Our clinics fit below-knee amputees who want to swim, but their walking legs can't go in the water and a swimming leg can't be walked on. We need a left below-knee prosthetic leg that walks to the water, swims and walks out again.

1. We need 50 a year, each made to its wearer, who weighs up to 100 kg.
2. Loads follow ISO 10328, level P5. A step puts 1230 N on the ball of the foot, 120 mm ahead of the shank's axis; above the ankle, take a line 120 mm ahead at 80 mm height and 72 mm at 500 mm. Or it puts 1280 N on the heel, 42 mm behind. Once, it must take 2240 N without a lasting bend, and 4025 N on the ball or 4480 N on the heel without breaking.
3. The first wearer's limb, in its liner, ends in a dome 297 mm above the floor. It is 80 mm across 30 mm higher, and 118 by 109 mm at 525 mm.
4. Height is at most 600 mm. Above the ankle, width is at most 145 mm. The foot fits 285 by 100 mm and goes barefoot or in a sandal.
5. Mass is at most 1.5 kg.
6. Nothing is fitted or removed for swimming. At least 140 cm² faces forward between ankle and limb end, at up to 2 m/s.
7. It stays on against a pull of 80 N, and bare hands can free it.
8. It lives in sea and pool water and sand, grips wet tiles, and holds at most 20 ml after a minute's standing.
9. Its most exposed edge takes a 100 N knock.
10. With hand tools, the fitter tilts foot and socket by 6 degrees each way and turns the toes. The socket's underside takes the clinics' usual four M6 on a 36 mm square.
11. The maker is a general workshop with machining, printing, sheet and tube work, moulding, forming, welding and finishing. Foundries, spring makers and orthopaedic suppliers are within reach.

---

**What a step does to the leg**

The ball load sets the structure: 1230 N × 120 mm = 148 N m at the ankle. The line of force leans towards the knee, so about 122 N m is left at the socket's underside. Water is mild by comparison. On 80 cm² of blade at 2 m/s it pushes with about 0.5 × 1000 × 2² × 0.008 × 2 = 32 N. So I separate the two jobs: a metal pylon carries the wearer, and a light sleeve round it works the water.

**Choices weighed**

| Question | Option | Verdict |
|---|---|---|
| Area in the water | Calf-shaped shell, 90 mm across, 180 long | Fills 1.1 litres: 11 N of lift if sealed, about 1 kg of water if flooded |
| | Two blades on a slim sleeve | Chosen; little to fill |
| Shank | Printed sleeve carries the wearer | At 44.5 mm outside and 37.6 inside, a step gives 35 MPa, which is all that printed ASA bears |
| | 30 mm titanium tube inside the sleeve | Chosen |
| Ankle | Pivot with bearing | Needs seals against sand and salt |
| | U-shaped spring | Chosen; no sliding faces |
| Holding the limb | Pin lock under the limb | Only 3.5 mm is left between socket plate and limb |
| | Suction, with a valve | Chosen; also keeps water out |

**Fitting under a limb that ends at 297 mm**

The keel's top is at 57 mm. The lower alignment joint adds 29.5, the upper one 27, the socket's floor and plate 27, and the inner socket with its play 3.5. That leaves 153 mm of tube. The tube is cut to the wearer. One sleeve suits lengths from 2 mm shorter to 6.5 mm longer, because its rings are set from the tube's top end.

**A spring that gets help at push-off**

The spring is 36 mm wide and 17.5 thick in the bend, whose outer edges are bevelled by 5 to clear the heel. Alone, it would take 1230 N × 152 mm = 187 N m there. That is 115 MPa at the bevelled section as a straight beam, and more at the tight inner radius. Thickening it would make standing and slow walking stiff. Instead, a rubber stop hangs 1.5 mm above the lower arm and comes down at push-off. It takes about 1.6 kN over 36 × 37 mm, or 1.2 MPa. I estimate 90 MPa of tension in the keel in a step, against about 340 for glass-cloth laminate in bending. Both figures need testing.

The sole blade's tail runs 49 mm behind the pylon, under the heel load, and bends against a foam cushion.

**Pylon and alignment**

The tube is 30 × 2 mm, in the adapters' titanium alloy, with a section modulus of 1155 mm³. A step gives 129 MPa, 2240 N gives 235 and 4025 N on the ball about 420, against a yield of 830. Aluminium yields at 240, so this wall would have no margin at 2240 N. A 3.5 mm aluminium wall would bring a step down to 85 MPa, but salt water shortens its life even at that. The titanium tube costs more and weighs the same, about 120 g.

Bought titanium pyramids and receivers give 7 degrees of tilt at each end, locked by four M8 set screws at 15 N m. A slit clamp sets the toe direction. Its M5 screw at 9 N m pulls about 9 kN. With friction of 0.15 the ideal grip is 2π × 0.15 × 9 kN × 15 mm = 127 N m, less what the clamp's stiffness takes. These screws are high-strength duplex stainless, since plain A4 would yield.

**Sleeve and blades**

The sleeve is 44.5 mm in diameter and 179.5 long, which gives 80 cm². The two blades add another 80. They are 7 mm thick and span about 117 mm. Each has seven holes, all below the sleeve's top. Above it the blade stands free, and a 100 N knock at the tip would put 28 MPa on the section through an eighth hole, and more at the hole's rim. The solid section takes 100 N × 35.5 mm / 169 mm³ = 21 MPa, against about 35 along the printed layers. The sleeve is therefore printed on its back, with its layers running from root to tip. A channel and a sill key it to the clamp's lug. An M4 cross screw between two hard rings stops it sliding. With that screw out, it drops 6.5 mm and bares the upper set screws.

**Socket, and getting out of it**

Screws in plastic creep loose. An aluminium plate therefore drops into the socket's neck from inside, and its four posts reach through the 21 mm floor to the adapter. The screws clamp metal to metal.

A soft inner socket seals round the limb. At 0.2 bar, suction holds 0.02 N/mm² × 5100 mm² = 102 N. The valve lets air out as the limb enters: its 0.45 N spring over an 8.5 mm seat lifts at 8 kPa. Unscrewing the cap by two or three turns draws the poppet off its seat and frees the limb.

**Pieces at 50 a year**

| Piece | Material | Process, and what it asks |
|---|---|---|
| Foot shell | Polyurethane foam | Poured in a two-part mould; hollow open below |
| Sole | Chloroprene | Cut from sheet, fine cross cuts for grip |
| Sole blade, ankle spring | Glass-cloth phenolic laminate | Milled; paper or cotton grades won't do |
| Heel cushion; overload stop | Foam; chloroprene | Cut from sheet |
| Pylon tube | Titanium Ti-6Al-4V | Cut to length, faced |
| Hard rings; sponge ring | Laminate; foam | Turned; cut |
| Fin sleeve | ASA | Filament print on its back |
| Outer socket | ASA | Filament print on its neck, painted |
| Socket plate | Aluminium 6061-T6 | Milled in one set-up, so that the posts end level |
| Inner socket | LDPE | Formed over a plaster model and drawn off it |
| Valve housing, nut, cap | Acetal | Turned |
| Poppet; valve spring | Stainless 316 | Turned; coiled |
| Gasket; valve seal | Silicone | Moulded; cut |

A carbon laminate socket would be lighter and stronger. The print wins because the wall varies from 3 mm above to about 12 at the valve, with a pocket and post holes in the neck. All of that would have to be built up and machined by hand for each wearer.

Adapters and fasteners are bought. There are no cables or hoses.

**Water out, sand out**

The socket's base drains through the pylon, and the pylon through its collars. The foot floods at the ankle and empties through an 11 mm drain and a 5 mm hole under the arch. The shell isn't glued to the keel. It levers off at the heel for rinsing and to reach the keel bolts. The valve's cap, spring and poppet come out as one.

**Order of assembly**

1. Bolt the foot pyramid to the spring, then the spring to the blade. Fit the stop and its two screws.
2. Bond tube, receiver and rings. Seat them on the foot and tighten the set screws.
3. Draw the shell down over the pylon and cement the sole to it.
4. Slide on the sleeve.
5. Build the socket with plate, adapter, inner socket, valve and clamp.
6. Lower it onto the tube, set the toes, and fit clamp screw and cross screw.

**Check against the brief**

1. Volume, wearer's weight: met by the processes and by adapters rated for 136 kg.
2. A single step and 2240 N: met by calculation; 2240 N gives 235 MPa in the tube against 830, about 164 in the keel against 340, and 8 across the socket's layers against 15. Steps repeated for years: missed, since the keel's 90 MPa is slightly above the 85 or so that I expect this laminate to bear lastingly. So the keel must be widened and its stop thickened to match, both still to be sized, at the cost of room in the heel. Keel, tube and socket then need testing. The ultimate load: missed. I estimate 14.4 MPa across the socket's layers at 4025 N, against 15. That is 4% spare, and prints vary by more than that. So the neck must be wrapped in glass cloth and epoxy, and the blades trimmed to clear it at full tilt; I haven't settled the plies yet. The first wrapped print should then be broken on a rig before anyone wears the leg. In the keel I estimate 250 MPa at 4480 N on the heel and, in proportion to a step, 295 at 4025 N on the ball, against 340; it goes on the rig too.
3. Limb: met; inside, the socket ends 297 mm up, is about 80 across 30 mm higher, and 118 by 109 at 525.
4. Size: met; 540 mm high, about 131 wide at the brim, foot about 257 by 90. Barefoot or in a sandal: met, with the big toe split off for the strap.
5. Mass: missed. I estimate 1.8 kg, mostly from the solid keel, metal pylon and printed socket. Would you accept that and what the strengthening, titanium plate and rubber edges add, or pay for carbon in socket and keel? I can't yet say whether carbon gets it down to 1.5 kg.
6. Nothing to change for swimming: met. Water area: met, 160 cm².
7. Pull of 80 N: 102 N calculated at 0.2 bar; to be tested. Release by hand: needs no tool, but the 20 mm cap is smooth, so wet, sandy fingers have to be tried on it.
8. Draining: about 5 ml expected in the foot; to be tested. Wet grip: to be tested. Life in salt water: not shown. The socket plate's bare aluminium touches wet titanium and would corrode, so it must be titanium too; the rest is to be tested.
9. Knock: to be tested; 21 MPa against 35 leaves out the peak at the blade's inner corner. A harder blow breaks a blade tip, but not the leg. A snapped tip can cut, which stays open: each tip needs a bonded rubber edge that holds the pieces, still to be designed.
10. Alignment: met, 7 degrees at both ends, and the toes turn to any angle with the clamp loose; a torque wrench reaches the lower screws only with the shell slipped off. Four M6 on 36 mm: met.

If the stop were lost, the spring would still carry a step, but I haven't sized it for the ultimate load in that state. There it would see 115 × 4025 / 1230 = 376 MPa, above the 340. So the stop needs a hard core, bolted to the spring, that still catches it without the rubber; its height has to be worked out.

The model that follows doesn't yet have the wider keel with its thicker stop, the stop's core, the wrapped neck with the trimmed blades, the titanium socket plate or the rubber-edged tips. They hold up its release, and so does your answer on the mass.

design.py (build123d, millimetres) builds the pieces and their assembly, and ends with product, the parts list, where each made piece names the folder of its shop programs. Part 1 of 2:

FILE: design.py
"""A passive amphibious below-knee prosthesis, left side. It has no drive, cable, board or sensor."""

import functools
import math

from build123d import *


# Stance. The toes point to -y, and +x is the outer side. Shell and sole are measured from the floor, all else along the pylon.
LEAN = 3  # barefoot, the foot's heel rise leans the leg back
LEG = Rot(-LEAN, 0, 0)

# Sole
SOLE_T = 2
SOLE_R = 175  # toe spring, arch and the run-in of the heel
BALL_Y, ARCH_Y = -120, -68
SIPES, SIPE_PITCH, SIPE_Y, SIPE_W, SIPE_DEPTH = 26, 8, 44, 0.15, 0.3  # cross cuts for grip on wet floors
SOLE_WEEP, SOLE_WEEP_X = 5, 26  # under the arch, clear of the floor; it opens between the sole blade and the shell's outer wall

# Foot shell. Each rib is the control polygon (x, y, z) of a line that runs from under the sole up past the ankle.
OUTER_RIBS = [
    [(0, 50, -3), (0, 58, 2), (0, 62, 13), (0, 62, 25), (0, 60, 35), (0, 54, 45), (0, 51, 54), (0, 51, 66), (0, 51, 80)],  # back of the heel
    [(19, 44, -3), (24, 50, 2), (27, 54, 13), (27, 53, 25), (25, 51, 35), (22, 46, 45), (22, 44, 54), (22, 43, 66), (21, 43, 80)],
    [(25, 18, -3), (32, 19, 2), (34, 20, 13), (34, 20, 24), (33, 20, 34), (28, 19, 44), (39, 16, 54), (33, 17, 66), (33, 17, 80)],  # ankle bone, with the hollow under it
    [(26, -25, -3), (32, -25, 2), (35, -25, 12), (35, -25, 23), (34, -24, 33), (34, -22, 42), (34, -18, 52), (33, -14, 65), (32, -10, 80)],
    [(32, -72, -3), (39, -72, 2), (42, -72, 11), (42, -72, 19), (40, -70, 26), (38, -66, 33), (34, -56, 43), (30, -40, 61), (27, -26, 80)],
    [(44, -120, -3), (49, -120, 2), (52, -120, 8), (52, -120, 15), (47, -118, 19), (42, -112, 24), (34, -88, 36), (25, -57, 58), (21, -34, 80)],  # ball
    [(47, -162, -3), (48, -162, 5), (49, -162, 10), (48, -161, 17), (47, -150, 19), (44, -135, 21), (31, -100, 34), (19, -66, 58), (16, -39, 80)],
]
TOE_RIBS = [
    [(41, -168, -3), (41, -168, 6), (41, -169, 12), (41, -168, 19), (41, -157, 21), (38, -143, 23), (24, -106, 36), (14, -71, 58), (11, -42, 80)],  # little toe
    [(29, -179, -3), (29, -179, 9), (29, -180, 15), (29, -179, 23), (28, -167, 26), (27, -152, 28), (15, -110, 37), (8, -75, 58), (6, -44, 80)],
    [(16, -187, -3), (16, -187, 11), (16, -188, 18), (16, -187, 27), (15, -175, 30), (15, -157, 31), (6, -112, 38), (2, -77, 58), (1, -45, 80)],
    [(2, -193, -3), (2, -193, 13), (2, -194, 20), (2, -193, 30), (2, -179, 32), (2, -159, 32), (-3, -113, 39), (-4, -78, 58), (-4, -45, 80)],
    [(-18, -196, -3), (-18, -196, 14), (-18, -197, 22), (-18, -195, 32), (-18, -180, 34), (-18, -158, 32), (-14, -112, 39), (-11, -77, 58), (-10, -44, 80)],  # big toe
]
INNER_RIBS = [
    [(-32, -195, -3), (-32, -195, 14), (-32, -196, 22), (-31, -193, 31), (-30, -179, 33), (-29, -156, 32), (-24, -110, 37), (-19, -73, 58), (-16, -41, 80)],
    [(-35, -174, -3), (-37, -174, 7), (-38, -174, 16), (-38, -173, 23), (-37, -165, 27), (-36, -146, 27), (-32, -104, 33), (-25, -66, 56), (-22, -36, 80)],
    [(-34, -122, -3), (-40, -122, 2), (-43, -122, 10), (-43, -122, 18), (-41, -120, 22), (-39, -112, 26), (-35, -86, 35), (-30, -52, 58), (-28, -28, 80)],  # ball
    [(-23, -55, -3), (-27, -55, 3), (-30, -55, 13), (-31, -55, 22), (-32, -54, 30), (-32, -50, 38), (-33, -42, 48), (-33, -26, 63), (-33, -9, 80)],  # arch
    [(-25, 16, -3), (-31, 17, 2), (-33, 18, 13), (-33, 18, 24), (-33, 18, 34), (-32, 18, 44), (-35, 16, 56), (-34, 16, 66), (-33, 17, 80)],  # ankle bone
    [(-19, 44, -3), (-24, 50, 2), (-27, 54, 13), (-27, 53, 25), (-25, 51, 35), (-23, 46, 45), (-22, 44, 54), (-22, 43, 66), (-21, 43, 80)],
]
NOTCHES = [5, 6, 7, 28]  # how far the foot is cleft between the toes; the big toe is split off for a sandal's strap
CREASE = [(1, 0), (1, 0), (1, 1), (1, 5), (0.65, 5.5), (0.05, 0), (0, 0), (0, 0), (0, 0)]  # along a rib: share of the notch, depth of the crease
CREASE_SECTION = [(0.24, 0), (0.39, 0.3), (0.44, 1), (0.56, 1), (0.61, 0.3), (0.76, 0)]  # share of the way to the next toe, share of the depth
NAILS = [(41, -162, 6, 6), (28, -173, 7, 7), (15, -181, 8, 8), (2, -187, 8, 8), (-24, -186, 15, 14)]  # x, y, width, length
NAIL_DEPTH = 0.8
FOOT_TOP, FOOT_RIM_R = 70, 1.5
FOOT_ROOM = [  # open below, so that its core draws; with its sole cemented on, the shell is one slip-on cover
    (-2, 46, -137, 0, 20, 25, 28, 38, 36, -20, -25, -26, -30, -29),
    (11, 45, -136, -1, 19, 24, 27, 36, 34, -19, -24, -25, -29, -28),
    (19, 44, -135, -3, 18, 23, 26, 33, 29, -18, -23, -24, -27, -26),
    (26, 44, -131, -5, 18, 22, 25, 27, 21, -18, -22, -23, -24, -23),
    (32, 43, -114, -5, 17, 22, 23, 23, 18, -17, -22, -22, -22, -20),
    (41, 42, -96, -4, 16, 21, 22, 21, 16, -16, -21, -21, -21, -18),
    (59, 40, -64, -2, 15, 21, 21, 21, 15, -15, -21, -21, -21, -16),
]
BLADE_PLAY, BEND_PLAY = 0.5, 1.5  # ledges over the blade's toe and tail hold the shell; a shoehorn levers it off at the heel
OPENING = [(53, -26, 26, -47, 42), (80, -28, 28, -49, 44)]  # at the ankle: z, x from and to, y from and to
DRAIN_D, DRAIN_Y, DRAIN_Z = 11, -43, 18

# Keel: a U-shaped ankle spring on a sole blade. It carries the standing wearer alone; at push-off its nose brings the stop down on its lower arm
# Both are glass-cloth laminate of 340 MPa in bending: a step of 1230 N on the ball or 1280 N on the heel pulls about 90 MPa, and 4480 N pulls 250.
KEEL_TOP, KEEL_W = 57, 36
UPPER_ARM_T, BEND_T, LOWER_ARM_T = 13, 17.5, 16.5
BEND_Y, BEND_Z, BEND_RUN, ARM_BLEND = 20, 15, 14, 80  # the lower arm runs level into the bend, with its underside at BEND_Z
BEND_BEVEL, BEVEL_SHIFT = 5, 7  # bevels behind the bend leave room for the shell's heel; their centre lies forward, so that they run out before the arms
NOSE_ROOT_Y, NOSE_FLAT_Y, NOSE_Y, NOSE_T, NOSE_BLEND = -32, -38, -56, 9, 8
LOWER_ARM_Y, ARM_END_R = -90, 2
PAD_Z, PAD_Y = 12, -30  # the arm lies on the blade in front of PAD_Y
ARM_Z, GAP_Z = KEEL_TOP - UPPER_ARM_T, PAD_Z + LOWER_ARM_T
BEND_R = (KEEL_TOP - BEND_Z) / 2
KEEL_BOLTS_Y, KEEL_BOLT_Z, KEEL_SINK = (-64, -81), 3.5, 16
CUSHION_T, CUSHION_W, CUSHION_L, CUSHION_Y = 4, 34, 20, 17  # microcellular polyurethane
STOP_GAP, STOP_W, STOP_L, STOP_Y = 1.5, KEEL_W, 37, -36.5  # 80 Shore A; a step squeezes it 8% on the whole, with 1.2 MPa
STOP_T = ARM_Z - GAP_Z - STOP_GAP
PEG_D, PEG_L, PEG_PITCH, PEG_Y, PEG_HOLE = 5, 16, 14.5, -45.5, 5.5  # two screws through the nose stand in holes of the stop, so that it can't walk out
SOLE_BLADE = [  # x, y, radius; the tail reaches under the point of heel strike
    (19, 49, 17), (22, 8, 60), (18, -62, 60), (33, -108, 30), (26, -146, 20), (-23, -146, 16), (-26, -108, 30), (-18, -62, 60), (-22, 8, 60), (-19, 49, 17),
]
SOLE_BLADE_TOP = [(58, 8), (30, BEND_Z - CUSHION_T), (2, BEND_Z - CUSHION_T), (PAD_Y, PAD_Z), (LOWER_ARM_Y - 3, PAD_Z), (-124, 2.5), (-152, -0.5)]
SOLE_BLADE_BLEND = 30
FOOT_BOLT_L, FOOT_BOLT_HOLE, FOOT_WASHER_D, FOOT_WASHER_T = 35, 10.5, 30, 2.5  # a stud, whose nut a spanner reaches in the spring's gap; 25 N m
DOWEL_D, DOWEL_L, DOWEL_Y, DOWEL_DEPTH, DOWEL_PRESS, DOWEL_SLIP = 5, 12, -13, 6, 4.97, 5.1
FLEX, STEP = [-4, 9], [-4, 4]  # from heel strike to 4000 N on the ball; a step of a wearer of 100 kg

# Alignment joints: the standard prosthetic pyramid and its receiver, measured from the dome's centre
DOME_R, BOSS_D, BOSS_END, BOSS_H, BOSS_TAPER = 22, 19, 18, 10.5, 14
PYRAMID_H, FOOT_PYRAMID_H, PYRAMID_PLATE_T, PYRAMID_BORE = 12, 14.5, 4.5, 8.2
TILT, TWIST = 7, 3  # the square boss can only twist while its screws are slack
NECK_Z = math.sqrt(DOME_R**2 - (BOSS_D / 2) ** 2)
BASE_Z, FOOT_BASE_Z = NECK_Z - PYRAMID_H, NECK_Z - FOOT_PYRAMID_H
PLATE_TOP = BASE_Z + PYRAMID_PLATE_T
DOME_D = 2 * math.sqrt(DOME_R**2 - PLATE_TOP**2)
FOOT_THREAD, FOOT_TOE_T, FOOT_TOE_R = 11, 3, 12  # the foot pyramid's base runs forward to the root of the spring's nose
SET_D, SET_L, SET_PITCH, SET_Z = 8, 12, 1.25, NECK_Z + 5.5
SET_R = BOSS_END / 2 - (NECK_Z + BOSS_H - SET_Z) * math.tan(math.radians(BOSS_TAPER))
SET_BACK = 2.5 * 360
THROAT = [(13, 28.6), (11.9, 22.3)]  # r, z of the cone that the boss meets at full tilt
SEAT_D, RIM_D, COLLAR_D, COLLAR_TOP = 31, 35.5, 40, 28
RIM_Z = math.sqrt(DOME_R**2 - (SEAT_D / 2) ** 2)
COLLAR_Z = RIM_Z + (COLLAR_D - RIM_D) / 2 / math.tan(math.radians(BOSS_TAPER))
WEEP_D, WEEP_Z, WEEP_ANGLE = 3, 21, 135  # the pylon floods and empties through its collars
RECEIVER_H = 15
TUBE_SEAT = NECK_Z + RECEIVER_H
LEAD_IN = 0.5

# Pylon: the standard 30 mm prosthetic tube, in Ti-6Al-4V. At the ferrule a step gives 129 MPa, 2240 N gives 235 and 4025 N gives 420; it yields at 830
TUBE_D, TUBE_WALL, TUBE_L = 30, 2, 153
FERRULE_D, FERRULE_L, FERRULE_BORE = 33, 32, 30.2
CLAMP_D, CLAMP_L, CLAMP_BORE = 34, 29, 30.1
LUG_W, LUG_H, LUG_D, LUG_Y, LUG_BLEND = 16, 13, 47, -22.2, 4.2
SLIT_W, SLIT_SAW_D, SLIT_SAW_Y = 1.5, 50, -35
CLAMP_HOLE, CLAMP_SPOT, CLAMP_HEAD = 5.3, 9, 8.5
SCREW_Y = -18.4  # the clamp screw passes in front of the tube
LOWER_Z = KEEL_TOP - FOOT_BASE_Z  # a ball-end key reaches the lower set screws between shell and sleeve, a torque wrench with the shell slipped off
TUBE_Z = LOWER_Z + TUBE_SEAT
UPPER_Z = TUBE_Z + TUBE_L + TUBE_SEAT
CLAMP_END = TUBE_SEAT + CLAMP_L
LUG_Z = CLAMP_END - LUG_H / 2
CLAMP_SCREW_Z = UPPER_Z - LUG_Z

# Socket face: the standard four M6 on a 36 mm square. The plate lies on the socket's floor, and its four posts reach through it to the pyramid.
# The screws clamp metal to metal, the floor is caught between plate and pyramid, and square and posts key it against turning.
FACE_PITCH, FACE_CORNER_R, M6_CLEAR, M6_SINK = 36, 7.2, 6.6, 13.5
PLATE_T, PLATE_CORNER_R, PLATE_BORE, PLATE_GLUE = 6, 7, 30, 0.2  # water runs down the bore into the pylon
POST_D, POST_H, POST_ROOT, POST_THREAD = 12, 21, 0.5, 14

# Fin sleeve
SLEEVE_Z, SLEEVE_TOP, SLEEVE_D, SLEEVE_BORE, SLEEVE_PLAY = 79, 258.5, 44.5, 37.6, 0.3
DROP, RISE = 6.5, 0.5  # with its cross screw out it drops and bares the upper set screws; the rings are set from the tube's top, so it suits a tube cut a little shorter or longer
FLARE_D, FLARE_TOP, FLARE_WALL = 53, 89, 1.2  # thin, so that it drops over a lower set screw that is backed out for full tilt
FUNNEL_D, FUNNEL_Z, FUNNEL_WALL, FUNNEL_RIM = 62.5, 227, 2, 1.4
STRIP_W, STRIP_Y, STRIP_BLEND = 18, -24, 52
UPPER_BLOCK_Z, CROSS_SCREW_Z, CROSS_Y = 219, 100, -18.8
UPPER_BLOCK = (37, 32, STRIP_Y, 2, 1.5)  # width, height, face, bevel, corner radius
LOWER_BLOCK = (24, 21, -25, 0.8)
WINDOW_H, UPPER_WINDOW_H, WINDOW_BACK, UPPER_COVER_T, LOWER_COVER_T = 15, 17.5, -12.6, 3, 2.2
SILL_W, SILL_H = 27, 4  # deep in the upper windows, a sill bears on both flanks of the clamp's lug and keeps the blades from turning
LAND = 1.2  # blunts both rims, and the edge where a window meets the bore
CROSS_SEAT, CROSS_HOLE, CROSS_L, CROSS_PITCH, HEAD_WAY = 10, 4.5, 25, 0.7, 9.2
NUT_POCKET, NUT_SEAT = 7.3, 11  # the M4 nut is bonded into it clear of the bore, and stays when the screw is out
BUSH_T, BUSH_GAP, BUSH_GLUE, BUSH_BEVEL = 5, 4.2, 0.05, 0.3  # the sleeve slides on two hard rings, and the cross screw lies between them
UPPER_BUSH_Z, BUSH_SQUEEZE = 190, 0.28  # a sponge ring keeps it from rattling, and drags with about 25 N
GUTTER_D = 3  # lets water past the rings
BLADE_T, BLADE_SWEEP, BLADE_TAPER, BLADE_EDGE = 7, 14, 8, 1.2
BLADE_Z, BLADE_KNEE_Z, BLADE_TIP_Z = 112, 279, 297
BLADE_FOOT_R, BLADE_INNER_R, BLADE_TIP_R, BLADE_TIP_ROUND, BLADE_ROOT_ROUND, BLADE_FOOT_ROUND = 36.5, 36, 52, 3, 3, 2
BLADE_KNEE_ROUND = 20  # clears the socket's neck when that leans by the full tilt
HOLES, HOLE_PITCH, HOLE_Z, HOLE_R, HOLE_SLANT = 7, 18.5, 133, 26.7, 7.4  # none above the sleeve's top, where a knock bends the free tip
HOLE_MOUTH, HOLE_EXIT = 8.5, 4.5

# Sockets. A level: z, x from and to, y from and to. The silicone liner is worn on the limb and is no part of the leg.
SOCKET_Z = UPPER_Z - BASE_Z
SOCKET_WALL, INNER_WALL, NEST_PLAY, BRIM_R, NECK_BEVEL = 3, 2.5, 0.4, 1, 0.8
SOCKET = [
    (SOCKET_Z, -34, 34, -34, 34), (276, -34, 34, -34, 36), (284, -35, 35, -35, 40),
    (292, -37, 38, -37, 45), (300, -40, 44, -40, 51),
    (310, -44, 50, -43, 56), (324, -47, 54, -45, 59), (340, -48, 56, -45, 61), (364, -46, 58, -43, 61), (388, -44, 58, -41, 61),
    (412, -44, 58, -41, 61), (436, -46, 60, -42, 62), (460, -51, 63, -45, 63), (476, -54, 66, -47, 66), (492, -57, 68, -49, 68),
    (508, -59, 69, -51, 69), (524, -60, 70, -52, 69), (550, -61, 71, -53, 70),
]
NECK_SWELL, SWELL_Z, SWELL_TURN, SWELL_SPREAD = 5, 287, 60, 50  # fills the neck's hollow behind the outer blade, where toe-off pulls across the printed layers
SOCKET_ROOM = [(326, -37, 49, -35, 52), (364, -39, 52, -36.5, 55.5)]  # the wall thickens with the bending, and the inner socket draws off its model
SOCKET_THIN_Z, LIMB_END_R = 412, 32  # from there up the wall is even; the radius of the limb's end
BRIM = [535, 522, 503, 495, 503, 523, 536, 526, 514, 511, 519, 534]  # heights every 30 degrees from the outer side, round the back
INNER_LIP = [4, 2, 2, 3, 4, 5, 5, 5, 5, 5, 5, 5]  # how far the inner socket stands above it; the fitter buffs this soft lip round

# Expulsion valve in the round of the limb's end, behind and inward. It is measured outward from a small flat inside the inner socket
VALVE_TURN, VALVE_DIP, VALVE_FLAT = 40, 30, 1.5
VALVE_GRIP, VALVE_HOLE, SHEET_OVER = 15, 16.5, 0.15  # the formed sheet runs that much thick, and the nut draws it against a flat in the outer socket
VALVE_BOSS = (45, 25, 9)  # on the outer socket: across its root, across its face, height
SINK_D, SINK_HOLE = 22.6, 19  # the housing's head is countersunk flush in the inner socket, and dished to the limb's shape
HEAD_D, DISH_R, GASKET_T, GASKET_SQUEEZE, GASKET_Z, GASKET_END, GASKET_LIP = 21, 30, 0.5, 0.1, -0.1, 2.2, 0.25
HEAD_Z = -0.2  # the land round the dish
HEAD_CONE = SINK_D / 2 - (GASKET_T - GASKET_SQUEEZE) * math.sqrt(2)  # r + z on the head's underside
VALVE_D, VALVE_PITCH, VALVE_THREAD, VALVE_NOSE_D, VALVE_NOSE = 16, 1, 14.5, 14.4, 2.5
KEY_R, KEY_Z = 7.25, 4  # a flat on the shank keeps it from turning with nut or cap
PORTS, PORT_D, PORT_R = 4, 2, 3.2
INLET_D, INLET_Z, CHAMBER_D, VALVE_SEAT = 8.5, 5, 12, 14
NUT_D, NUT_H, NUT_GAP = 23, 4.5, 0.5
CAP_D, CAP_THREAD, CAP_GUIDE, CAP_GUIDE_L, CAP_BEVEL, VENTS, VENT_D, VENT_R = 20, 6.5, 4.6, 3, 1.5, 4, 2, 5.5
WELL_D, WELL_DEPTH = 6.5, 3.5  # the poppet's screw lies sunk in it, so that nothing can catch there
CAP_Z = VALVE_GRIP + NUT_H + NUT_GAP
CAP_ROOM = CAP_Z + CAP_THREAD + 1.5 * VALVE_PITCH  # the cap is screwed tight on the housing's end
WELL_Z = CAP_ROOM + CAP_GUIDE_L
CAP_TOP = WELL_Z + WELL_DEPTH
SEAL_D, SEAL_BORE, SEAL_T = 10, 4.6, 1  # solid silicone of 40 Shore A, stretched into its groove
SEAL_FLEX, SEAL_RELIEF = 0.15, 0.3  # the spring bends its free rim on the seat; suction draws the poppet on, until its head backs the rim
POPPET_NECK, POPPET_BEAD, POPPET_HEAD, POPPET_HEAD_T, POPPET_GUIDE, POPPET_STEM = 5, 5.8, 10, 1.5, 5.4, 4.5
POPPET_SCREW_D, POPPET_SCREW_L, POPPET_TAP, POPPET_PLAY = 3, 5, 6, 0.8
POPPET_Z = VALVE_SEAT + SEAL_T - SEAL_FLEX
POPPET_END = WELL_Z + POPPET_PLAY
LIFT, RELEASE, CAP_OFF = 2, 2.5 * 360, 6 * 360
SPRING_D, SPRING_WIRE, SPRING_COILS, SPRING_FREE = 7, 0.5, 10, 13.6  # 0.45 N: the poppet lifts at 8 kPa
SPRING_Z = POPPET_Z + SEAL_RELIEF + POPPET_HEAD_T

UP = (Align.CENTER, Align.CENTER, Align.MIN)
DOWN = (Align.CENTER, Align.CENTER, Align.MAX)


# Sculpted skins

def even(rows, count):
    """Rows at even steps, on curves that pass through the given rows and never overshoot them."""
    steps = [max(abs(v - u) for u, v in zip(a, b)) for a, b in zip(rows, rows[1:])]
    rates = [[(v - u) / h for u, v in zip(a, b)] for a, b, h in zip(rows, rows[1:], steps)]
    slopes = [rates[0], *([2 * p * q / (p + q) if p * q > 0 else 0 for p, q in zip(a, b)] for a, b in zip(rates, rates[1:])), rates[-1]]
    out = []
    for i in range(count):
        s, k = i * sum(steps) / (count - 1), 0
        while k < len(steps) - 1 and s > steps[k]:
            s, k = s - steps[k], k + 1
        t, h = s / steps[k], steps[k]
        out.append([(1 + 2 * t) * (1 - t) ** 2 * a + t * (1 - t) ** 2 * h * p + t * t * (3 - 2 * t) * b + t * t * (t - 1) * h * q
                    for a, b, p, q in zip(rows[k], rows[k + 1], slopes[k], slopes[k + 1])])
    return out


def loop(points):
    """A smooth closed curve through the points."""
    return Edge.make_spline([Vector(p) for p in points], periodic=True, parameters=list(range(len(points) + 1)))


def hump(value, middle, spread):
    """1 at the middle, and fading smoothly to 0 at spread on either side."""
    return math.cos(math.pi / 2 * (value - middle) / spread) ** 2 if abs(value - middle) < spread else 0


def level(z, x0, x1, y0, y1, swell=0):
    """An oval at height z. A swell fills it out at SWELL_TURN, counted from the outer side round the back."""
    turns = [k * math.pi / 8 for k in range(10, 26)]
    swells = [2 * swell * hump(math.degrees(t) % 360 - 90, SWELL_TURN, SWELL_SPREAD) for t in turns]
    return Face(Wire(loop([((x0 + x1 + (x1 - x0 + s) * math.sin(t)) / 2, (y0 + y1 - (y1 - y0 + s) * math.cos(t)) / 2, z) for t, s in zip(turns, swells)])))


def inset(rows, wall):
    return [(z, x0 + wall, x1 - wall, y0 + wall, y1 - wall) for z, x0, x1, y0, y1 in rows]


def foot_level(z, back, front, front_x, *sides):
    ys = [back + (front - back) * (1 - math.cos(k * math.pi / 6)) / 2 for k in range(1, 6)]
    outer, inner = zip(sides[:5], ys), zip(sides[:4:-1], ys[::-1])
    return Face(Wire(loop([(x, y, z) for x, y in [(0, back), *outer, (front_x, front), *inner]])))


def faired(polygon, steps):
    """Points on the cubic spline of a control polygon, from its first corner to its last."""
    p = [Vector(c) for c in polygon]
    p = [p[0] * 2 - p[1], *p, p[-1] * 2 - p[-2]]
    point = lambda k, t: (p[k] * (1 - t) ** 3 + p[k + 1] * (3 * t**3 - 6 * t * t + 4) + p[k + 2] * (3 * (t + t * t - t**3) + 1) + p[k + 3] * t**3) / 6
    return [*(point(k, i / steps) for k in range(len(polygon) - 1) for i in range(steps)), p[-2]]


def rounded(corners):
    """A face through corners (x, y, radius)."""
    with BuildSketch(mode=Mode.PRIVATE) as sketch:
        with BuildLine():
            FilletPolyline(*[c[:2] for c in corners], radius=[c[2] for c in corners], close=True)
        make_face()
    return sketch.sketch


def turned(*corners):
    """A half section through corners (r, z)."""
    return Plane.XZ * Face(Wire.make_polygon(corners))


# Foot

def sole_line(lift):
    """The side line, from heel to toes, that runs lift above the sole's underside: x is the leg's y, and y its z."""
    bend = math.degrees(math.asin((ARCH_Y - BALL_Y) / 2 / SOLE_R))
    with BuildLine(mode=Mode.PRIVATE) as line:
        heel = Line((80, lift), (2 * ARCH_Y - BALL_Y, lift))
        rise = JernArc(heel @ 1, heel % 1, SOLE_R - lift, -bend)
        arch = JernArc(rise @ 1, rise % 1, SOLE_R + lift, 2 * bend)
        JernArc(arch @ 1, arch % 1, SOLE_R - lift, -bend - 30)
    return line.wire()


@functools.cache
def under_sole(lift):
    line = sole_line(lift)
    with BuildPart() as below:
        with BuildSketch(Plane.YZ):
            with BuildLine():
                add(line)
                Polyline(line @ 1, ((line @ 1).X, -30), ((line @ 0).X, -30), line @ 0)
            make_face()
        extrude(amount=80, both=True)
    return below.part


def between(before, a, b, after, t):
    """The point at share t from a to b, on a smooth curve through all four."""
    before, a, b, after = (Vector(p) for p in (before, a, b, after))
    return a + (b - a) * t + ((b - a) * (2 * t - 1) + ((b - before) * (1 - t) - (after - a) * t) / 2) * t * (1 - t)


def foot_ribs():
    """All ribs round the foot, with those of the creases between the toes."""
    ribs, front = list(OUTER_RIBS), [OUTER_RIBS[-1], *TOE_RIBS, INNER_RIBS[0]]
    for k, notch in enumerate(NOTCHES):
        ribs.append(TOE_RIBS[k])
        for across, deep in CREASE_SECTION:
            ribs.append([between(*four, across) + Vector(0, back * notch, -down) * deep for *four, (back, down) in zip(*front[k:k + 4], CREASE)])
    return [*ribs, TOE_RIBS[-1], *INNER_RIBS]


@functools.cache
def foot_skin():
    rings = zip(*[faired(rib, 3) for rib in foot_ribs()])
    last = Solid.make_loft([Wire(loop([(p[k - 1] + p[k] * 4 + p[(k + 1) % len(p)]) / 6 for k in range(len(p))])) for p in rings])
    below = under_sole(SOLE_T)
    with BuildPart() as nails:
        with BuildSketch(Plane.XY.offset(SOLE_T)):
            for x, y, wide, long in NAILS:
                with Locations((x, y)):
                    RectangleRounded(wide, long, 0.4 * min(wide, long))
        extrude(amount=FOOT_TOP)
        add(Pos(0, 0, -NAIL_DEPTH) * last, mode=Mode.SUBTRACT)
    with BuildPart() as skin:
        add(last)
        add(nails.part, mode=Mode.SUBTRACT)
        add(below, mode=Mode.SUBTRACT)
        split(bisect_by=Plane(LEG).offset(FOOT_TOP), keep=Keep.BOTTOM)
        fillet(skin.faces().sort_by(Axis.Z)[-1].edges(), FOOT_RIM_R)
    return skin.part


def bend_bevels(y, z, play=0):
    """The level section of both bevels behind a bend with its centre at y, z, and the axis that they run round."""
    side, back, deep = KEEL_W / 2 + play, y + BEND_R + play, BEND_BEVEL + play / 2
    with BuildSketch(Plane.XY.offset(z), mode=Mode.PRIVATE) as section:
        Polygon((side + 1, back - deep - 1), (side + 1, back + 1), (side - deep - 1, back + 1), align=None)
        mirror(about=Plane.YZ)
    return section.sketch, Axis((0, y - BEVEL_SHIFT, z), (1, 0, 0))


def foot_room():
    """The hollow, with a recess that fits the sole blade and a pocket for the spring's bend."""
    above, plan, bend = LEG * Pos(0, 0, BLADE_PLAY) * above_blade(), rounded(SOLE_BLADE), (LEG * Pos(0, BEND_Y, BEND_Z + BEND_R)).position
    with BuildPart() as recess:
        with BuildSketch(Plane.XY.offset(-1)):
            add(plan)
            offset(amount=2 * BLADE_PLAY)
        extrude(amount=2 * PAD_Z)
        add(above, mode=Mode.SUBTRACT)
    bevels, axis = bend_bevels(bend.Y, bend.Z, BEND_PLAY)
    with BuildPart() as pocket:
        with BuildSketch(Plane.YZ):
            with Locations((bend.Y, bend.Z)):
                Circle(BEND_R + BEND_PLAY)
                Rectangle(2 * (BEND_R + BEND_PLAY), bend.Z, align=(Align.CENTER, Align.MAX))
        extrude(amount=KEEL_W / 2 + BEND_PLAY, both=True)
        revolve(bevels.faces(), axis, 90, mode=Mode.SUBTRACT)
        extrude(bevels, bend.Z, (0, 0, -1), mode=Mode.SUBTRACT)
    with BuildPart() as room:
        add(Solid.make_loft([foot_level(*row).outer_wire() for row in even(FOOT_ROOM, 16)]))
        add(recess.part)
        add(pocket.part)
    return room.part


def ankle_opening():
    return Solid.make_loft([level(*row).outer_wire() for row in OPENING])


def drain(length):
    return Solid.make_cylinder(DRAIN_D / 2, length, Plane((15, DRAIN_Y, DRAIN_Z), z_dir=(1, 0, 0)))


def make_foot_shell():
    """Polyurethane foam with a skin. It floods through the ankle and empties through the drain."""
    skin, room = foot_skin(), foot_room()
    with BuildPart() as shell:
        add(skin)
        for hollow in (room, ankle_opening(), drain(40)):
            add(hollow, mode=Mode.SUBTRACT)
    return shell.part


def footprint():
    """The faces of the skin that the sole covers."""
    return [face for face in foot_skin().faces() if face.geom_type in (GeomType.PLANE, GeomType.CYLINDER) and face.normal_at().Z < -0.8]


def make_sole():
    faces, line = footprint(), sole_line(0)
    shares = [((line @ 0).X - SIPE_Y + k * SIPE_PITCH) / line.length for k in range(SIPES)]
    with BuildPart() as sole:
        for face in faces:
            thicken(face, SOLE_T)
        with BuildSketch(Plane.YZ):
            with Locations(*[Location(line @ t, line.tangent_angle_at(t)) for t in shares]):
                Rectangle(SIPE_W, 2 * SIPE_DEPTH)
        extrude(amount=60, both=True, mode=Mode.SUBTRACT)
        with Locations((SOLE_WEEP_X, ARCH_Y, 0)):
            Hole(SOLE_WEEP / 2)
    return sole.part


def sole_blade_top():
    with BuildLine(mode=Mode.PRIVATE) as line:
        FilletPolyline(*SOLE_BLADE_TOP, radius=SOLE_BLADE_BLEND)
    return line.wire()


def above_blade():
    top = sole_blade_top()
    with BuildPart(mode=Mode.PRIVATE) as above:
        with BuildSketch(Plane.YZ):
            with BuildLine():
                add(top)
                Polyline(top @ 1, ((top @ 1).X, KEEL_TOP), ((top @ 0).X, KEEL_TOP), top @ 0)
            make_face()
        extrude(amount=50, both=True)
    return above.part


def make_sole_blade():
    """Its plies lie flat. The tail stands free of the spring and bends at heel strike."""
    outline, above, below = rounded(SOLE_BLADE), above_blade(), LEG.inverse() * under_sole(SOLE_T)
    with BuildPart() as blade:
        extrude(outline, amount=20, both=True)
        add([above, below], mode=Mode.SUBTRACT)
        with Locations(*[Location((0, y, KEEL_BOLT_Z - (KEEL_SINK - M6_SINK) / 2), (180, 0, 0)) for y in KEEL_BOLTS_Y]):
            CounterSinkHole(M6_CLEAR / 2, KEEL_SINK / 2, counter_sink_angle=90)
    return blade.part


def ankle_spring_side():
    run_y, inner_r = BEND_Y - BEND_RUN, (ARM_Z - GAP_Z) / 2
    inner_y = BEND_Y + BEND_R - BEND_T - inner_r
    with BuildSketch(mode=Mode.PRIVATE) as side:
        with BuildLine():
            Line((BEND_Y, KEEL_TOP), (NOSE_ROOT_Y, KEEL_TOP))
            FilletPolyline((NOSE_ROOT_Y, KEEL_TOP), (NOSE_FLAT_Y, ARM_Z + NOSE_T), (NOSE_Y, ARM_Z + NOSE_T), radius=NOSE_BLEND)
            Polyline((NOSE_Y, ARM_Z + NOSE_T), (NOSE_Y, ARM_Z), (inner_y, ARM_Z))
            ThreePointArc((inner_y, ARM_Z), (inner_y + inner_r, GAP_Z + inner_r), (inner_y, GAP_Z))
            Polyline((inner_y, GAP_Z), (LOWER_ARM_Y, GAP_Z), (LOWER_ARM_Y, PAD_Z))
            FilletPolyline((LOWER_ARM_Y, PAD_Z), (PAD_Y, PAD_Z), (run_y, BEND_Z), (BEND_Y, BEND_Z), radius=ARM_BLEND)
            ThreePointArc((BEND_Y, BEND_Z), (BEND_Y + BEND_R, BEND_Z + BEND_R), (BEND_Y, KEEL_TOP))
        make_face()
        fillet([v for v in side.vertices() if v.X < NOSE_Y + 1], ARM_END_R)
    return side.sketch


def make_ankle_spring():
    """Its plies stand on edge, so that warp and weft run round the bend uncut by holes."""
    side, (bevels, axis) = ankle_spring_side(), bend_bevels(BEND_Y, BEND_Z + BEND_R)
    with BuildPart() as spring:
        extrude(Plane.YZ * side, amount=KEEL_W / 2, both=True)
        revolve(bevels.rotate(axis, -90).faces(), axis, 180, mode=Mode.SUBTRACT)
        with Locations((0, 0, KEEL_TOP)):
            Hole(FOOT_BOLT_HOLE / 2, UPPER_ARM_T + 1)
            with Locations((0, DOWEL_Y, 0)):
                Hole(DOWEL_SLIP / 2, DOWEL_L - DOWEL_DEPTH + 0.5)  # blind, so that the dowel can't drop out
        with Locations(*[(0, y, PAD_Z) for y in KEEL_BOLTS_Y]):
            Hole(M6_CLEAR / 2)
        with Locations((0, PEG_Y, ARM_Z + NOSE_T)), GridLocations(PEG_PITCH, 0, 2, 1):
            Hole(PEG_D / 2, NOSE_T + 1)  # M5
    return spring.part


def pad(wide, long, thick):
    with BuildPart() as piece:
        with BuildSketch():
            RectangleRounded(wide, long, 4)
        extrude(amount=thick)
    return piece.part


def make_heel_cushion():
    return pad(CUSHION_W, CUSHION_L, CUSHION_T)


def make_overload_stop():
    block = pad(STOP_W, STOP_L, STOP_T)
    with BuildPart() as stop:
        add(block)
        with Locations((0, PEG_Y - STOP_Y, 0)), GridLocations(PEG_PITCH, 0, 2, 1):
            Hole(PEG_HOLE / 2)
    return stop.part


# Adapters: catalogue parts of the modular system, in Ti-6Al-4V

def pyramid(plate, base):
    """Plate, dome and four-sided boss."""
    slope = math.tan(math.radians(BOSS_TAPER))
    with BuildPart() as piece:
        with BuildSketch(Plane.XZ):
            with BuildLine():
                dome = RadiusArc((DOME_D / 2, PLATE_TOP), (BOSS_D / 2, NECK_Z), -DOME_R)
                Polyline(dome @ 1, (BOSS_D / 2, NECK_Z + BOSS_H - LEAD_IN), (BOSS_D / 2 - LEAD_IN, NECK_Z + BOSS_H), (0, NECK_Z + BOSS_H), (0, PLATE_TOP), dome @ 0)
            make_face()
        revolve(axis=Axis.Z)
        extrude(Pos(0, 0, base) * plate, amount=PLATE_TOP - base)
        for plane in (Plane.XZ, Plane.YZ):
            with BuildSketch(plane):
                Polygon((BOSS_END / 2 - BOSS_H * slope, NECK_Z), (BOSS_D, NECK_Z), (BOSS_D, NECK_Z + BOSS_H + 1), (BOSS_END / 2 + slope, NECK_Z + BOSS_H + 1), align=None)
                mirror(about=Plane.YZ)
            extrude(amount=BOSS_D, both=True, mode=Mode.SUBTRACT)
    return piece.part


def make_foot_pyramid():
    with BuildSketch() as plate:
        Rectangle(DOME_D, -NOSE_ROOT_Y, align=(Align.CENTER, Align.MAX))
        fillet(plate.vertices().group_by(Axis.Y)[0], FOOT_TOE_R)
        Circle(DOME_D / 2)
    body = pyramid(plate.sketch, FOOT_BASE_Z)
    with BuildPart() as piece:
        add(body)
        with BuildSketch(Plane.YZ):
            Polygon((NOSE_ROOT_Y, FOOT_BASE_Z + FOOT_TOE_T), (-DOME_D / 2 - 1, PLATE_TOP), (NOSE_ROOT_Y, PLATE_TOP), align=None)
        extrude(amount=DOME_D, both=True, mode=Mode.SUBTRACT)
        with Locations((0, 0, FOOT_BASE_Z)):
            Hole(5, FOOT_THREAD)  # M10
            with Locations((0, DOWEL_Y, 0)):
                Hole(DOWEL_PRESS / 2, DOWEL_DEPTH)
    return piece.part


def make_socket_pyramid():
    body = pyramid(face_square(FACE_CORNER_R), BASE_Z)
    with BuildPart() as piece:
        add(body)
        Hole(PYRAMID_BORE / 2)
        with Locations((0, 0, PLATE_TOP)), GridLocations(FACE_PITCH, FACE_PITCH, 2, 2):
            CounterSinkHole(M6_CLEAR / 2, M6_SINK / 2, counter_sink_angle=90)
    return piece.part


def set_screw_places():
    """Where the four set screws bear on the boss; z points outward along each."""
    return [Rot(0, 0, 90 * k) * Pos(SET_R, 0, SET_Z) * Rot(0, 90 + BOSS_TAPER, 0) for k in range(4)]


def weep_place():
    """Where the weep hole leaves the collar; z points outward."""
    return Rot(0, 0, WEEP_ANGLE) * Pos(COLLAR_D / 2, 0, WEEP_Z) * Rot(0, 90, 0)


def receiver(outside, bore):
    """Hollow seat, collar with four M8, and a socket for the tube, whose outside runs through the given (r, z)."""
    end, root, (wide, _), (narrow, _) = outside[-1][1], outside[0][0], *THROAT
    with BuildPart() as piece:
        with BuildSketch(Plane.XZ):
            with BuildLine():
                seat = RadiusArc((narrow, math.sqrt(DOME_R**2 - narrow**2)), (SEAT_D / 2, RIM_Z), DOME_R)
                Polyline(seat @ 1, (RIM_D / 2, RIM_Z), (COLLAR_D / 2, COLLAR_Z), (COLLAR_D / 2, COLLAR_TOP), (root, COLLAR_TOP + COLLAR_D / 2 - root), *outside,
                         (bore / 2 + LEAD_IN, end), (bore / 2, end - LEAD_IN), (bore / 2, TUBE_SEAT), (wide, TUBE_SEAT), *THROAT, seat @ 0)
            make_face()
        revolve(axis=Axis.Z)
        with Locations(*set_screw_places()):
            Cylinder(SET_D / 2, COLLAR_D / 2, align=UP, mode=Mode.SUBTRACT)
        with Locations(weep_place()):
            Hole(WEEP_D / 2, COLLAR_D / 2)
    return piece.part


def make_lower_receiver():
    """Bonded to the tube."""
    r, end = FERRULE_D / 2, TUBE_SEAT + FERRULE_L
    return receiver([(r, end - LEAD_IN), (r - LEAD_IN, end)], FERRULE_BORE)


def lug_plan():
    """The clamp's collar with its lug, seen along the tube."""
    with BuildSketch(mode=Mode.PRIVATE) as plan:
        Rectangle(LUG_W, -LUG_Y, align=(Align.CENTER, Align.MAX))
        Circle(LUG_D / 2, mode=Mode.INTERSECT)
        Circle(CLAMP_D / 2)
        fillet([v for v in plan.vertices() if abs(abs(v.X) - LUG_W / 2) < 0.01 and v.Y > -CLAMP_D / 2], LUG_BLEND)
    return plan.sketch


def make_tube_clamp():
    plan = lug_plan()
    body = receiver([(CLAMP_D / 2, CLAMP_END)], CLAMP_BORE)
    with BuildPart() as clamp:
        add(body)
        with BuildSketch(Plane.XY.offset(CLAMP_END - LUG_H)):
            add(plan)
            Circle(CLAMP_D / 2 - 1, mode=Mode.SUBTRACT)
        extrude(amount=LUG_H)
        with BuildSketch(Plane.YZ):
            with Locations((SLIT_SAW_Y, LUG_Z)):
                Circle(SLIT_SAW_D / 2)
        extrude(amount=SLIT_W / 2, both=True, mode=Mode.SUBTRACT)
        with Locations(Plane.YZ), Locations((SCREW_Y, LUG_Z)):
            Cylinder(2.5, CLAMP_D, align=DOWN, mode=Mode.SUBTRACT)  # M5
            Cylinder(CLAMP_HOLE / 2, CLAMP_D, align=UP, mode=Mode.SUBTRACT)
            with Locations((0, 0, LUG_W / 2)):
                Cylinder(CLAMP_SPOT / 2, CLAMP_D, align=UP, mode=Mode.SUBTRACT)
    return clamp.part


# Pylon

def make_pylon_tube():
    with BuildPart() as tube:
        Cylinder(TUBE_D / 2, TUBE_L, align=UP)
        chamfer(tube.edges().filter_by(GeomType.CIRCLE), LEAD_IN)
        Hole(TUBE_D / 2 - TUBE_WALL)
    return tube.part


def make_lower_bush():
    with BuildPart() as bush:
        Cylinder(SLEEVE_BORE / 2 - SLEEVE_PLAY, BUSH_T, align=UP)
        chamfer(bush.edges().filter_by(GeomType.CIRCLE), BUSH_BEVEL)
        Hole(FERRULE_D / 2 + BUSH_GLUE)
    return bush.part


def upper_bush_d():
    return round(TUBE_D + (SLEEVE_BORE - TUBE_D) / (1 - BUSH_SQUEEZE), 1)


def make_upper_bush():
    return washer(TUBE_D, upper_bush_d(), BUSH_T)


# Fin sleeve

def fin_blade():
    """The outer blade. Its conical holes have their wide mouths forward, and its tip is cut back to clear the socket."""
    shoulder = BLADE_KNEE_Z - 2
    holes = [(HOLE_R + k * HOLE_PITCH * math.tan(math.radians(HOLE_SLANT)), HOLE_Z + k * HOLE_PITCH) for k in range(HOLES)]
    with BuildPart() as blade:
        with BuildSketch(Plane.XZ) as outline:
            with BuildLine():
                edge = Line((BLADE_FOOT_R, BLADE_Z), (BLADE_FOOT_R + (shoulder - BLADE_Z) * math.tan(math.radians(BLADE_TAPER)), shoulder))
                tip = TangentArc(edge @ 1, (BLADE_TIP_R, BLADE_TIP_Z), tangent=edge % 1)
                Polyline(tip @ 1, (BLADE_INNER_R, BLADE_KNEE_Z), (BLADE_INNER_R, SLEEVE_TOP), (0, SLEEVE_TOP), (0, BLADE_Z), edge @ 0)
            make_face()
            fillet(outline.vertices().sort_by(Axis.Y)[-1], BLADE_TIP_ROUND)
            fillet(outline.vertices().sort_by_distance((BLADE_INNER_R, BLADE_KNEE_Z))[0], BLADE_KNEE_ROUND)
            fillet(outline.vertices().sort_by_distance((BLADE_INNER_R, SLEEVE_TOP))[0], BLADE_ROOT_ROUND)
            fillet(outline.vertices().sort_by_distance((BLADE_FOOT_R, BLADE_Z))[0], BLADE_FOOT_ROUND)
        extrude(amount=BLADE_T / 2, both=True)
        fillet([e for e in blade.edges() if abs(e.center().Y) > 1 and max(v.Z for v in e.vertices()) > SLEEVE_TOP + 1], BLADE_EDGE)
        with Locations(Plane.XZ), Locations(*holes):
            Cone(HOLE_EXIT / 2, HOLE_MOUTH / 2, BLADE_T, mode=Mode.SUBTRACT)
    return Rot(0, 0, BLADE_SWEEP) * blade.part


def front_blocks():
    """The upper block has rounded corners and bevelled sides; the lower one is bevelled all round."""
    wide, high, face, bevel, corner = UPPER_BLOCK
    with BuildPart() as upper:
        with BuildSketch(Plane.XY.offset(UPPER_BLOCK_Z)) as plan:
            Rectangle(wide, -face, align=(Align.CENTER, Align.MAX))
            chamfer(plan.vertices().group_by(Axis.Y)[0], bevel)
        extrude(amount=high / 2, both=True)
        fillet(upper.edges().filter_by(Axis.Y).group_by(lambda edge: abs(edge.center().X))[-1], corner)
    wide, high, face, bevel = LOWER_BLOCK
    with BuildPart() as lower:
        with Locations((0, 0, CROSS_SCREW_Z)):
            Box(wide, -face, high, align=(Align.CENTER, Align.MAX, Align.CENTER))
        chamfer(lower.faces().sort_by(Axis.Y)[0].edges(), bevel)
    return [upper.part, lower.part]


def side_windows(reach, bore, close_bore):
    """The windows on both sides of each block, less the sill."""
    with BuildPart() as windows:
        for z, high, front, outer, inner, room in ((UPPER_BLOCK_Z, UPPER_WINDOW_H, UPPER_BLOCK[2] + UPPER_COVER_T, LUG_W / 2, LUG_W / 2, close_bore),
                                                   (CROSS_SCREW_Z, WINDOW_H, LOWER_BLOCK[2] + LOWER_COVER_T, CROSS_SEAT, LOWER_BLOCK[0] / 2, bore)):
            with Locations((outer, front, z), (-inner - reach, front, z)):
                Box(reach, WINDOW_BACK - front, high, align=(Align.MIN, Align.MIN, Align.CENTER))
            with Locations((0, WINDOW_BACK, z)):
                Box(2 * math.sqrt(room**2 - (WINDOW_BACK + LAND) ** 2), -WINDOW_BACK, high, align=(Align.CENTER, Align.MIN, Align.CENTER))
        with Locations((0, 0, UPPER_BLOCK_Z - UPPER_WINDOW_H / 2)):
            Box(SILL_W, 2 * reach, SILL_H, align=UP, mode=Mode.SUBTRACT)
    return windows.part

def make_fin_sleeve():
    """Tube, funnel, flare, front strip, two blocks and two blades, in one piece."""
    blade, plan, blocks = fin_blade(), lug_plan(), front_blocks()
    r, bore, close_bore = SLEEVE_D / 2, SLEEVE_BORE / 2, CLAMP_D / 2 + SLEEVE_PLAY
    lug_floor, strip_z = UPPER_Z - CLAMP_END - RISE, CROSS_SCREW_Z + LOWER_BLOCK[1] / 2
    way_z, way_h = CLAMP_SCREW_Z + (DROP - RISE) / 2, CLAMP_HEAD + DROP + RISE
    blend = (r * math.sin(math.radians(STRIP_BLEND)), -r * math.cos(math.radians(STRIP_BLEND)))
    windows = side_windows(r, bore, close_bore)
    with BuildPart() as sleeve:
        revolve(turned((0, SLEEVE_Z), (FLARE_D / 2, SLEEVE_Z), (FLARE_D / 2, SLEEVE_Z + LAND), (r, FLARE_TOP), (r, FUNNEL_Z),
                       (FUNNEL_D / 2, SLEEVE_TOP - LAND), (FUNNEL_D / 2, SLEEVE_TOP), (0, SLEEVE_TOP)), Axis.Z)
        with BuildSketch(Plane.XY.offset(strip_z)):
            Polygon((STRIP_W / 2, STRIP_Y), blend, (-blend[0], blend[1]), (-STRIP_W / 2, STRIP_Y), align=None)
        extrude(amount=UPPER_BLOCK_Z - strip_z)
        add([*blocks, blade, blade.mirror(Plane.YZ)])
        # The bore with its gutter, and the channel that keys it to the clamp's lug
        revolve(turned((0, SLEEVE_Z), (FLARE_D / 2 - FLARE_WALL, SLEEVE_Z), (r, FLARE_TOP - 3), (bore, FLARE_TOP + 2), (bore, lug_floor - 4), (close_bore, lug_floor - 2),
                       (close_bore, FUNNEL_Z), (r - FUNNEL_WALL + 1, FUNNEL_Z + 6), (FUNNEL_D / 2 - FUNNEL_RIM, SLEEVE_TOP), (0, SLEEVE_TOP)), Axis.Z, mode=Mode.SUBTRACT)
        with Locations((0, bore, SLEEVE_Z)):
            Cylinder(GUTTER_D / 2, lug_floor - 4 - SLEEVE_Z, align=UP, mode=Mode.SUBTRACT)
        with BuildSketch(Plane.XY.offset(lug_floor)):
            add(plan)
            offset(amount=SLEEVE_PLAY)
        extrude(amount=SLEEVE_TOP - lug_floor, mode=Mode.SUBTRACT)
        add(windows, mode=Mode.SUBTRACT)
        # The clamp screw's head runs up and down in the upper window, and comes to rest in a round notch of the sill
        with BuildSketch(Plane.YZ.offset(-LUG_W / 2)):
            with Locations((SCREW_Y, way_z)):
                RectangleRounded(HEAD_WAY, way_h, CLAMP_HEAD / 2)
        extrude(amount=-r, mode=Mode.SUBTRACT)
        with Locations(Plane.YZ), Locations((CROSS_Y, CROSS_SCREW_Z)):
            Cylinder(CROSS_HOLE / 2, 2 * NUT_SEAT, mode=Mode.SUBTRACT)
            Box(WINDOW_BACK - CROSS_Y, CROSS_HOLE, 2 * r, align=(Align.MIN, Align.CENTER, Align.CENTER), mode=Mode.SUBTRACT)  # open to the bore
        with BuildSketch(Plane.YZ.offset(-NUT_SEAT)):
            with Locations((CROSS_Y, CROSS_SCREW_Z)):
                RegularPolygon(NUT_POCKET / 2, 6, major_radius=False, rotation=30)
        extrude(amount=NUT_SEAT - LOWER_BLOCK[0] / 2, mode=Mode.SUBTRACT)
    return sleeve.part


# Socket

def valve_place():
    """The middle of the valve's seat; z points outward and down."""
    z, x0, x1, y0, y1 = SOCKET_ROOM[0]
    return (Pos((x0 + x1) / 2, (y0 + y1) / 2, z) * Rot(0, 0, VALVE_TURN) * Pos(0, (y1 - y0) / 2 - LIMB_END_R, 0) * Rot(-90 - VALVE_DIP, 0, 0)
            * Pos(0, 0, LIMB_END_R - NEST_PLAY - INNER_WALL - VALVE_FLAT))


@functools.cache
def limb_model(depth):
    """All that lies depth inside the outer socket's room: a round end, with the flat for the valve, and the rows above it."""
    z, *sides = SOCKET_ROOM[0]
    r, turns = LIMB_END_R - depth, [math.radians(angle) for angle in range(10, 90, 10)]
    end = [inset([(z - r * math.cos(t), *sides)], LIMB_END_R - r * math.sin(t))[0] for t in turns]
    rows = inset(SOCKET_ROOM + inset([row for row in SOCKET if row[0] >= SOCKET_THIN_Z], SOCKET_WALL), depth)
    with BuildPart(mode=Mode.PRIVATE) as model:
        loft([level(*row) for row in end + even(rows, 30)])
        with Locations(valve_place() * Pos(0, 0, min(NEST_PLAY + INNER_WALL - depth, INNER_WALL + SHEET_OVER))):
            Cylinder(LIMB_END_R, LIMB_END_R, align=UP, mode=Mode.SUBTRACT)
    return model.part


def above_brim(heights):
    """All that lies above the brim, which dips under the kneecap and behind the knee and rises at its sides."""
    _, x0, x1, y0, y1 = SOCKET[-1]
    rims = [loop([((x0 + x1) / 2 + r * math.cos(k * math.pi / 6), (y0 + y1) / 2 + r * math.sin(k * math.pi / 6), z) for k, z in enumerate(heights)]) for r in (35, 85)]
    return Solid.extrude(Face.make_surface_from_curves(*rims), (0, 0, 90))


def face_square(corner):
    """The square round the four M6, with corners of that radius."""
    with BuildSketch(mode=Mode.PRIVATE) as square:
        RectangleRounded(FACE_PITCH + 2 * corner, FACE_PITCH + 2 * corner, corner)
    return square.sketch


def make_outer_socket():
    """It carries the wearer. Its neck is solid, and the plate drops into a pocket above it from inside."""
    room, valve, pocket = limb_model(0), valve_place(), face_square(PLATE_CORNER_R + PLATE_GLUE)
    with BuildPart() as hole:
        Cylinder(VALVE_HOLE / 2, VALVE_GRIP, align=UP)
        with Locations((0, 0, INNER_WALL)):
            Cone(SINK_HOLE / 2, VALVE_HOLE / 2, (SINK_HOLE - VALVE_HOLE) / 2, align=UP)
        with Locations((0, KEY_R + (VALVE_HOLE - VALVE_D) / 2, KEY_Z + 1)):
            Box(VALVE_HOLE, VALVE_HOLE, VALVE_GRIP, align=(Align.CENTER, Align.MIN, Align.MIN), mode=Mode.SUBTRACT)
    floor, post = SOCKET_Z + POST_H, POST_D / 2 + PLATE_GLUE
    with BuildPart() as cup:
        loft([level(z, *sides, NECK_SWELL * hump(z, SWELL_Z, SWELL_Z - SOCKET_Z)) for z, *sides in even(SOCKET, 36)])
        chamfer(cup.faces().sort_by(Axis.Z)[0].edges(), NECK_BEVEL)
        with Locations(valve * Pos(0, 0, VALVE_GRIP)):
            Cone(VALVE_BOSS[0] / 2, VALVE_BOSS[1] / 2, VALVE_BOSS[2], align=DOWN)
        add(room, mode=Mode.SUBTRACT)
        extrude(Pos(0, 0, floor) * pocket, amount=SOCKET_ROOM[0][0] - floor + PLATE_T, mode=Mode.SUBTRACT)
        with Locations((0, 0, floor)):
            Hole(PLATE_BORE / 2, POST_H + 1)
            with GridLocations(FACE_PITCH, FACE_PITCH, 2, 2):
                CounterSinkHole(post, post + POST_ROOT, POST_H + 1, 90)
        add(valve * hole.part, mode=Mode.SUBTRACT)
        add(above_brim(BRIM), mode=Mode.SUBTRACT)
        fillet(cup.faces().sort_by(Axis.Z)[-1].edges(), BRIM_R)
    return cup.part


def make_inner_socket():
    """Soft sheet, drawn over the limb's model. It is airtight but for the valve, whose housing also holds it in the outer socket."""
    outside, inside = limb_model(NEST_PLAY), limb_model(NEST_PLAY + INNER_WALL)
    with BuildPart() as cup:
        add(outside)
        add(above_brim([z + lip for z, lip in zip(BRIM, INNER_LIP)]), mode=Mode.SUBTRACT)
        add(inside, mode=Mode.SUBTRACT)
        with Locations(valve_place() * Pos(0, 0, -INNER_WALL) * Rot(180, 0, 0)):
            CounterSinkHole(SINK_HOLE / 2, SINK_D / 2 + INNER_WALL, VALVE_GRIP, 90)
    return cup.part


def make_socket_plate():
    square = face_square(PLATE_CORNER_R)
    with BuildPart() as plate:
        extrude(Pos(0, 0, POST_H) * square, amount=PLATE_T)
        with GridLocations(FACE_PITCH, FACE_PITCH, 2, 2):
            Cylinder(POST_D / 2, POST_H, align=UP)
        fillet([edge for edge in plate.edges().filter_by(GeomType.CIRCLE).filter_by_position(Axis.Z, 1, POST_H) if edge.is_closed], POST_ROOT)
        Hole(PLATE_BORE / 2)
        with GridLocations(FACE_PITCH, FACE_PITCH, 2, 2):
            Hole(3, POST_THREAD)  # M6
    return plate.part


# Valve. Air lifts the poppet as the limb goes in, and suction shuts it. Unscrewing the cap draws the poppet off its seat, lets air back and frees the limb.

def housing_outside():
    """Corners (r, z) from the housing's nose to the rim of its head."""
    r, nose, shoulder = VALVE_D / 2, VALVE_NOSE_D / 2, CAP_ROOM - VALVE_NOSE
    return [(nose, CAP_ROOM), (nose, shoulder), (r, shoulder - (r - nose)), (r, HEAD_CONE - r), (HEAD_D / 2, HEAD_CONE - HEAD_D / 2), (HEAD_D / 2, HEAD_Z)]


def make_valve_housing():
    with BuildPart() as housing:
        revolve(turned((0, HEAD_Z), (0, INLET_Z), (INLET_D / 2, INLET_Z), (INLET_D / 2, VALVE_SEAT), (CHAMBER_D / 2, VALVE_SEAT), (CHAMBER_D / 2, CAP_ROOM - LEAD_IN),
                       (CHAMBER_D / 2 + LEAD_IN, CAP_ROOM), *housing_outside()), Axis.Z)  # M16 x 1
        with Locations((0, 0, VALVE_FLAT - DISH_R)):
            Sphere(DISH_R, mode=Mode.SUBTRACT)
        with PolarLocations(PORT_R, PORTS):
            Hole(PORT_D / 2, INLET_Z + 1)
        with Locations((0, KEY_R, KEY_Z)):
            Box(VALVE_D, VALVE_D, CAP_ROOM, align=(Align.CENTER, Align.MIN, Align.MIN), mode=Mode.SUBTRACT)
    return housing.part


def washer(bore, outside, thick):
    with BuildPart() as ring:
        Cylinder(outside / 2, thick, align=UP)
        Hole(bore / 2)
    return ring.part


def gasket_section():
    """Corners (r, z) of the cone between head and countersink: its outer side, then its inner one."""
    outer, inner, wide, narrow = SINK_D / 2, SINK_D / 2 - GASKET_T * math.sqrt(2), GASKET_Z + GASKET_LIP, GASKET_END - GASKET_LIP
    return [(outer - wide, GASKET_Z), (outer - wide, wide), (outer - GASKET_END, GASKET_END), (inner - narrow, GASKET_END), (inner - narrow, narrow), (inner - GASKET_Z, GASKET_Z)]


def make_valve_gasket():
    with BuildPart() as gasket:
        revolve(turned(*gasket_section()), Axis.Z)
    return gasket.part


def make_valve_seal():
    return washer(SEAL_BORE, SEAL_D, SEAL_T)


def make_valve_nut():
    with BuildPart() as nut:
        Cylinder(NUT_D / 2, NUT_H, align=UP)
        chamfer(nut.edges().filter_by(GeomType.CIRCLE), LEAD_IN)
        Hole(VALVE_D / 2)  # M16 x 1
    return nut.part


def make_valve_cap():
    with BuildPart() as cap:
        with Locations((0, 0, CAP_Z)):
            Cylinder(CAP_D / 2, CAP_TOP - CAP_Z, align=UP)
            chamfer(cap.faces().sort_by(Axis.Z)[0].edges(), LEAD_IN)
            chamfer(cap.faces().sort_by(Axis.Z)[-1].edges(), CAP_BEVEL)
            Hole(VALVE_D / 2, CAP_THREAD)  # M16 x 1
            Hole((VALVE_D - VALVE_PITCH) / 2, CAP_ROOM - CAP_Z)
        with Locations((0, 0, CAP_TOP)):
            CounterBoreHole(CAP_GUIDE / 2, WELL_D / 2, WELL_DEPTH)
            with PolarLocations(VENT_R, VENTS):
                Hole(VENT_D / 2)
    return cap.part


def poppet_outside():
    bead, neck, head = POPPET_BEAD / 2, POPPET_Z - SEAL_T, POPPET_Z + SEAL_RELIEF
    return [(bead - 0.4, neck - 1), (bead, neck - 0.6), (bead, neck), (POPPET_NECK / 2, neck), (POPPET_NECK / 2, POPPET_Z), (bead, POPPET_Z), (bead, head),
            (POPPET_HEAD / 2, head), (POPPET_HEAD / 2, SPRING_Z), (POPPET_GUIDE / 2, SPRING_Z), (POPPET_GUIDE / 2, CAP_ROOM - LIFT), (POPPET_STEM / 2, CAP_ROOM - LIFT),
            (POPPET_STEM / 2, POPPET_END - 0.3), (POPPET_STEM / 2 - 0.3, POPPET_END)]


def make_valve_poppet():
    outside = poppet_outside()
    with BuildPart() as poppet:
        revolve(turned((0, outside[0][1]), *outside, (0, POPPET_END)), Axis.Z)
        with Locations((0, 0, POPPET_END)):
            Hole(POPPET_SCREW_D / 2, POPPET_TAP)  # M3
    return poppet.part


def make_valve_spring():
    with BuildPart() as spring:
        Cylinder(SPRING_D / 2, CAP_ROOM - SPRING_Z, align=UP)
        Hole(SPRING_D / 2 - SPRING_WIRE)
    return spring.part


# Standard parts, in stainless A4. The set screws, the clamp screw and the socket screws are duplex of class 12.9: 9 N m gives the M5 910 MPa at most, and it yields at 1080.

def screw(d, length, head, key, key_depth):
    """head: its outline (r, z), from the shank up to the top face."""
    top = head[-1][1]
    with BuildPart() as piece:
        revolve(turned((0, -length), (d / 2 - min(0.12 * d, 0.6), -length), (d / 2, min(0.12 * d, 0.6) - length), *head, (0, top)), Axis.Z)
        with BuildSketch(Plane.XY.offset(top)):
            RegularPolygon(key / 2, 6, major_radius=False)
        extrude(amount=-key_depth, mode=Mode.SUBTRACT)
    return piece.part


def cap_screw(d, length, head_d, key):
    return screw(d, length, [(d / 2, 0), (head_d / 2, 0), (head_d / 2, 0.9 * d), (head_d / 2 - 0.09 * d, d)], key, 0.55 * d)


def countersunk_m6(length):
    return screw(6, length, [(3, -3.72), (6.72, 0)], 4, 2.6)


def make_set_screw():
    return screw(SET_D, SET_L, [(SET_D / 2, -0.6), (SET_D / 2 - 0.6, 0)], 4, 4.7)


def make_foot_bolt():
    with BuildPart() as stud:
        Cylinder(5, FOOT_BOLT_L, align=DOWN)
        chamfer(stud.edges().filter_by(GeomType.CIRCLE), 0.6)
    return stud.part


def hex_nut(d, flats, high):
    with BuildPart() as nut:
        with BuildSketch():
            RegularPolygon(flats / 2, 6, major_radius=False)
        extrude(amount=high)
        Hole(d / 2)
    return nut.part


def button_screw(d, length, key):
    head = [(0.5, 0), (0.95, 0), (0.95, 0.085), (0.865, 0.22), (0.675, 0.41), (0.39, 0.55)]
    return screw(d, length, [(r * d, z * d) for r, z in head], key, 0.33 * d)
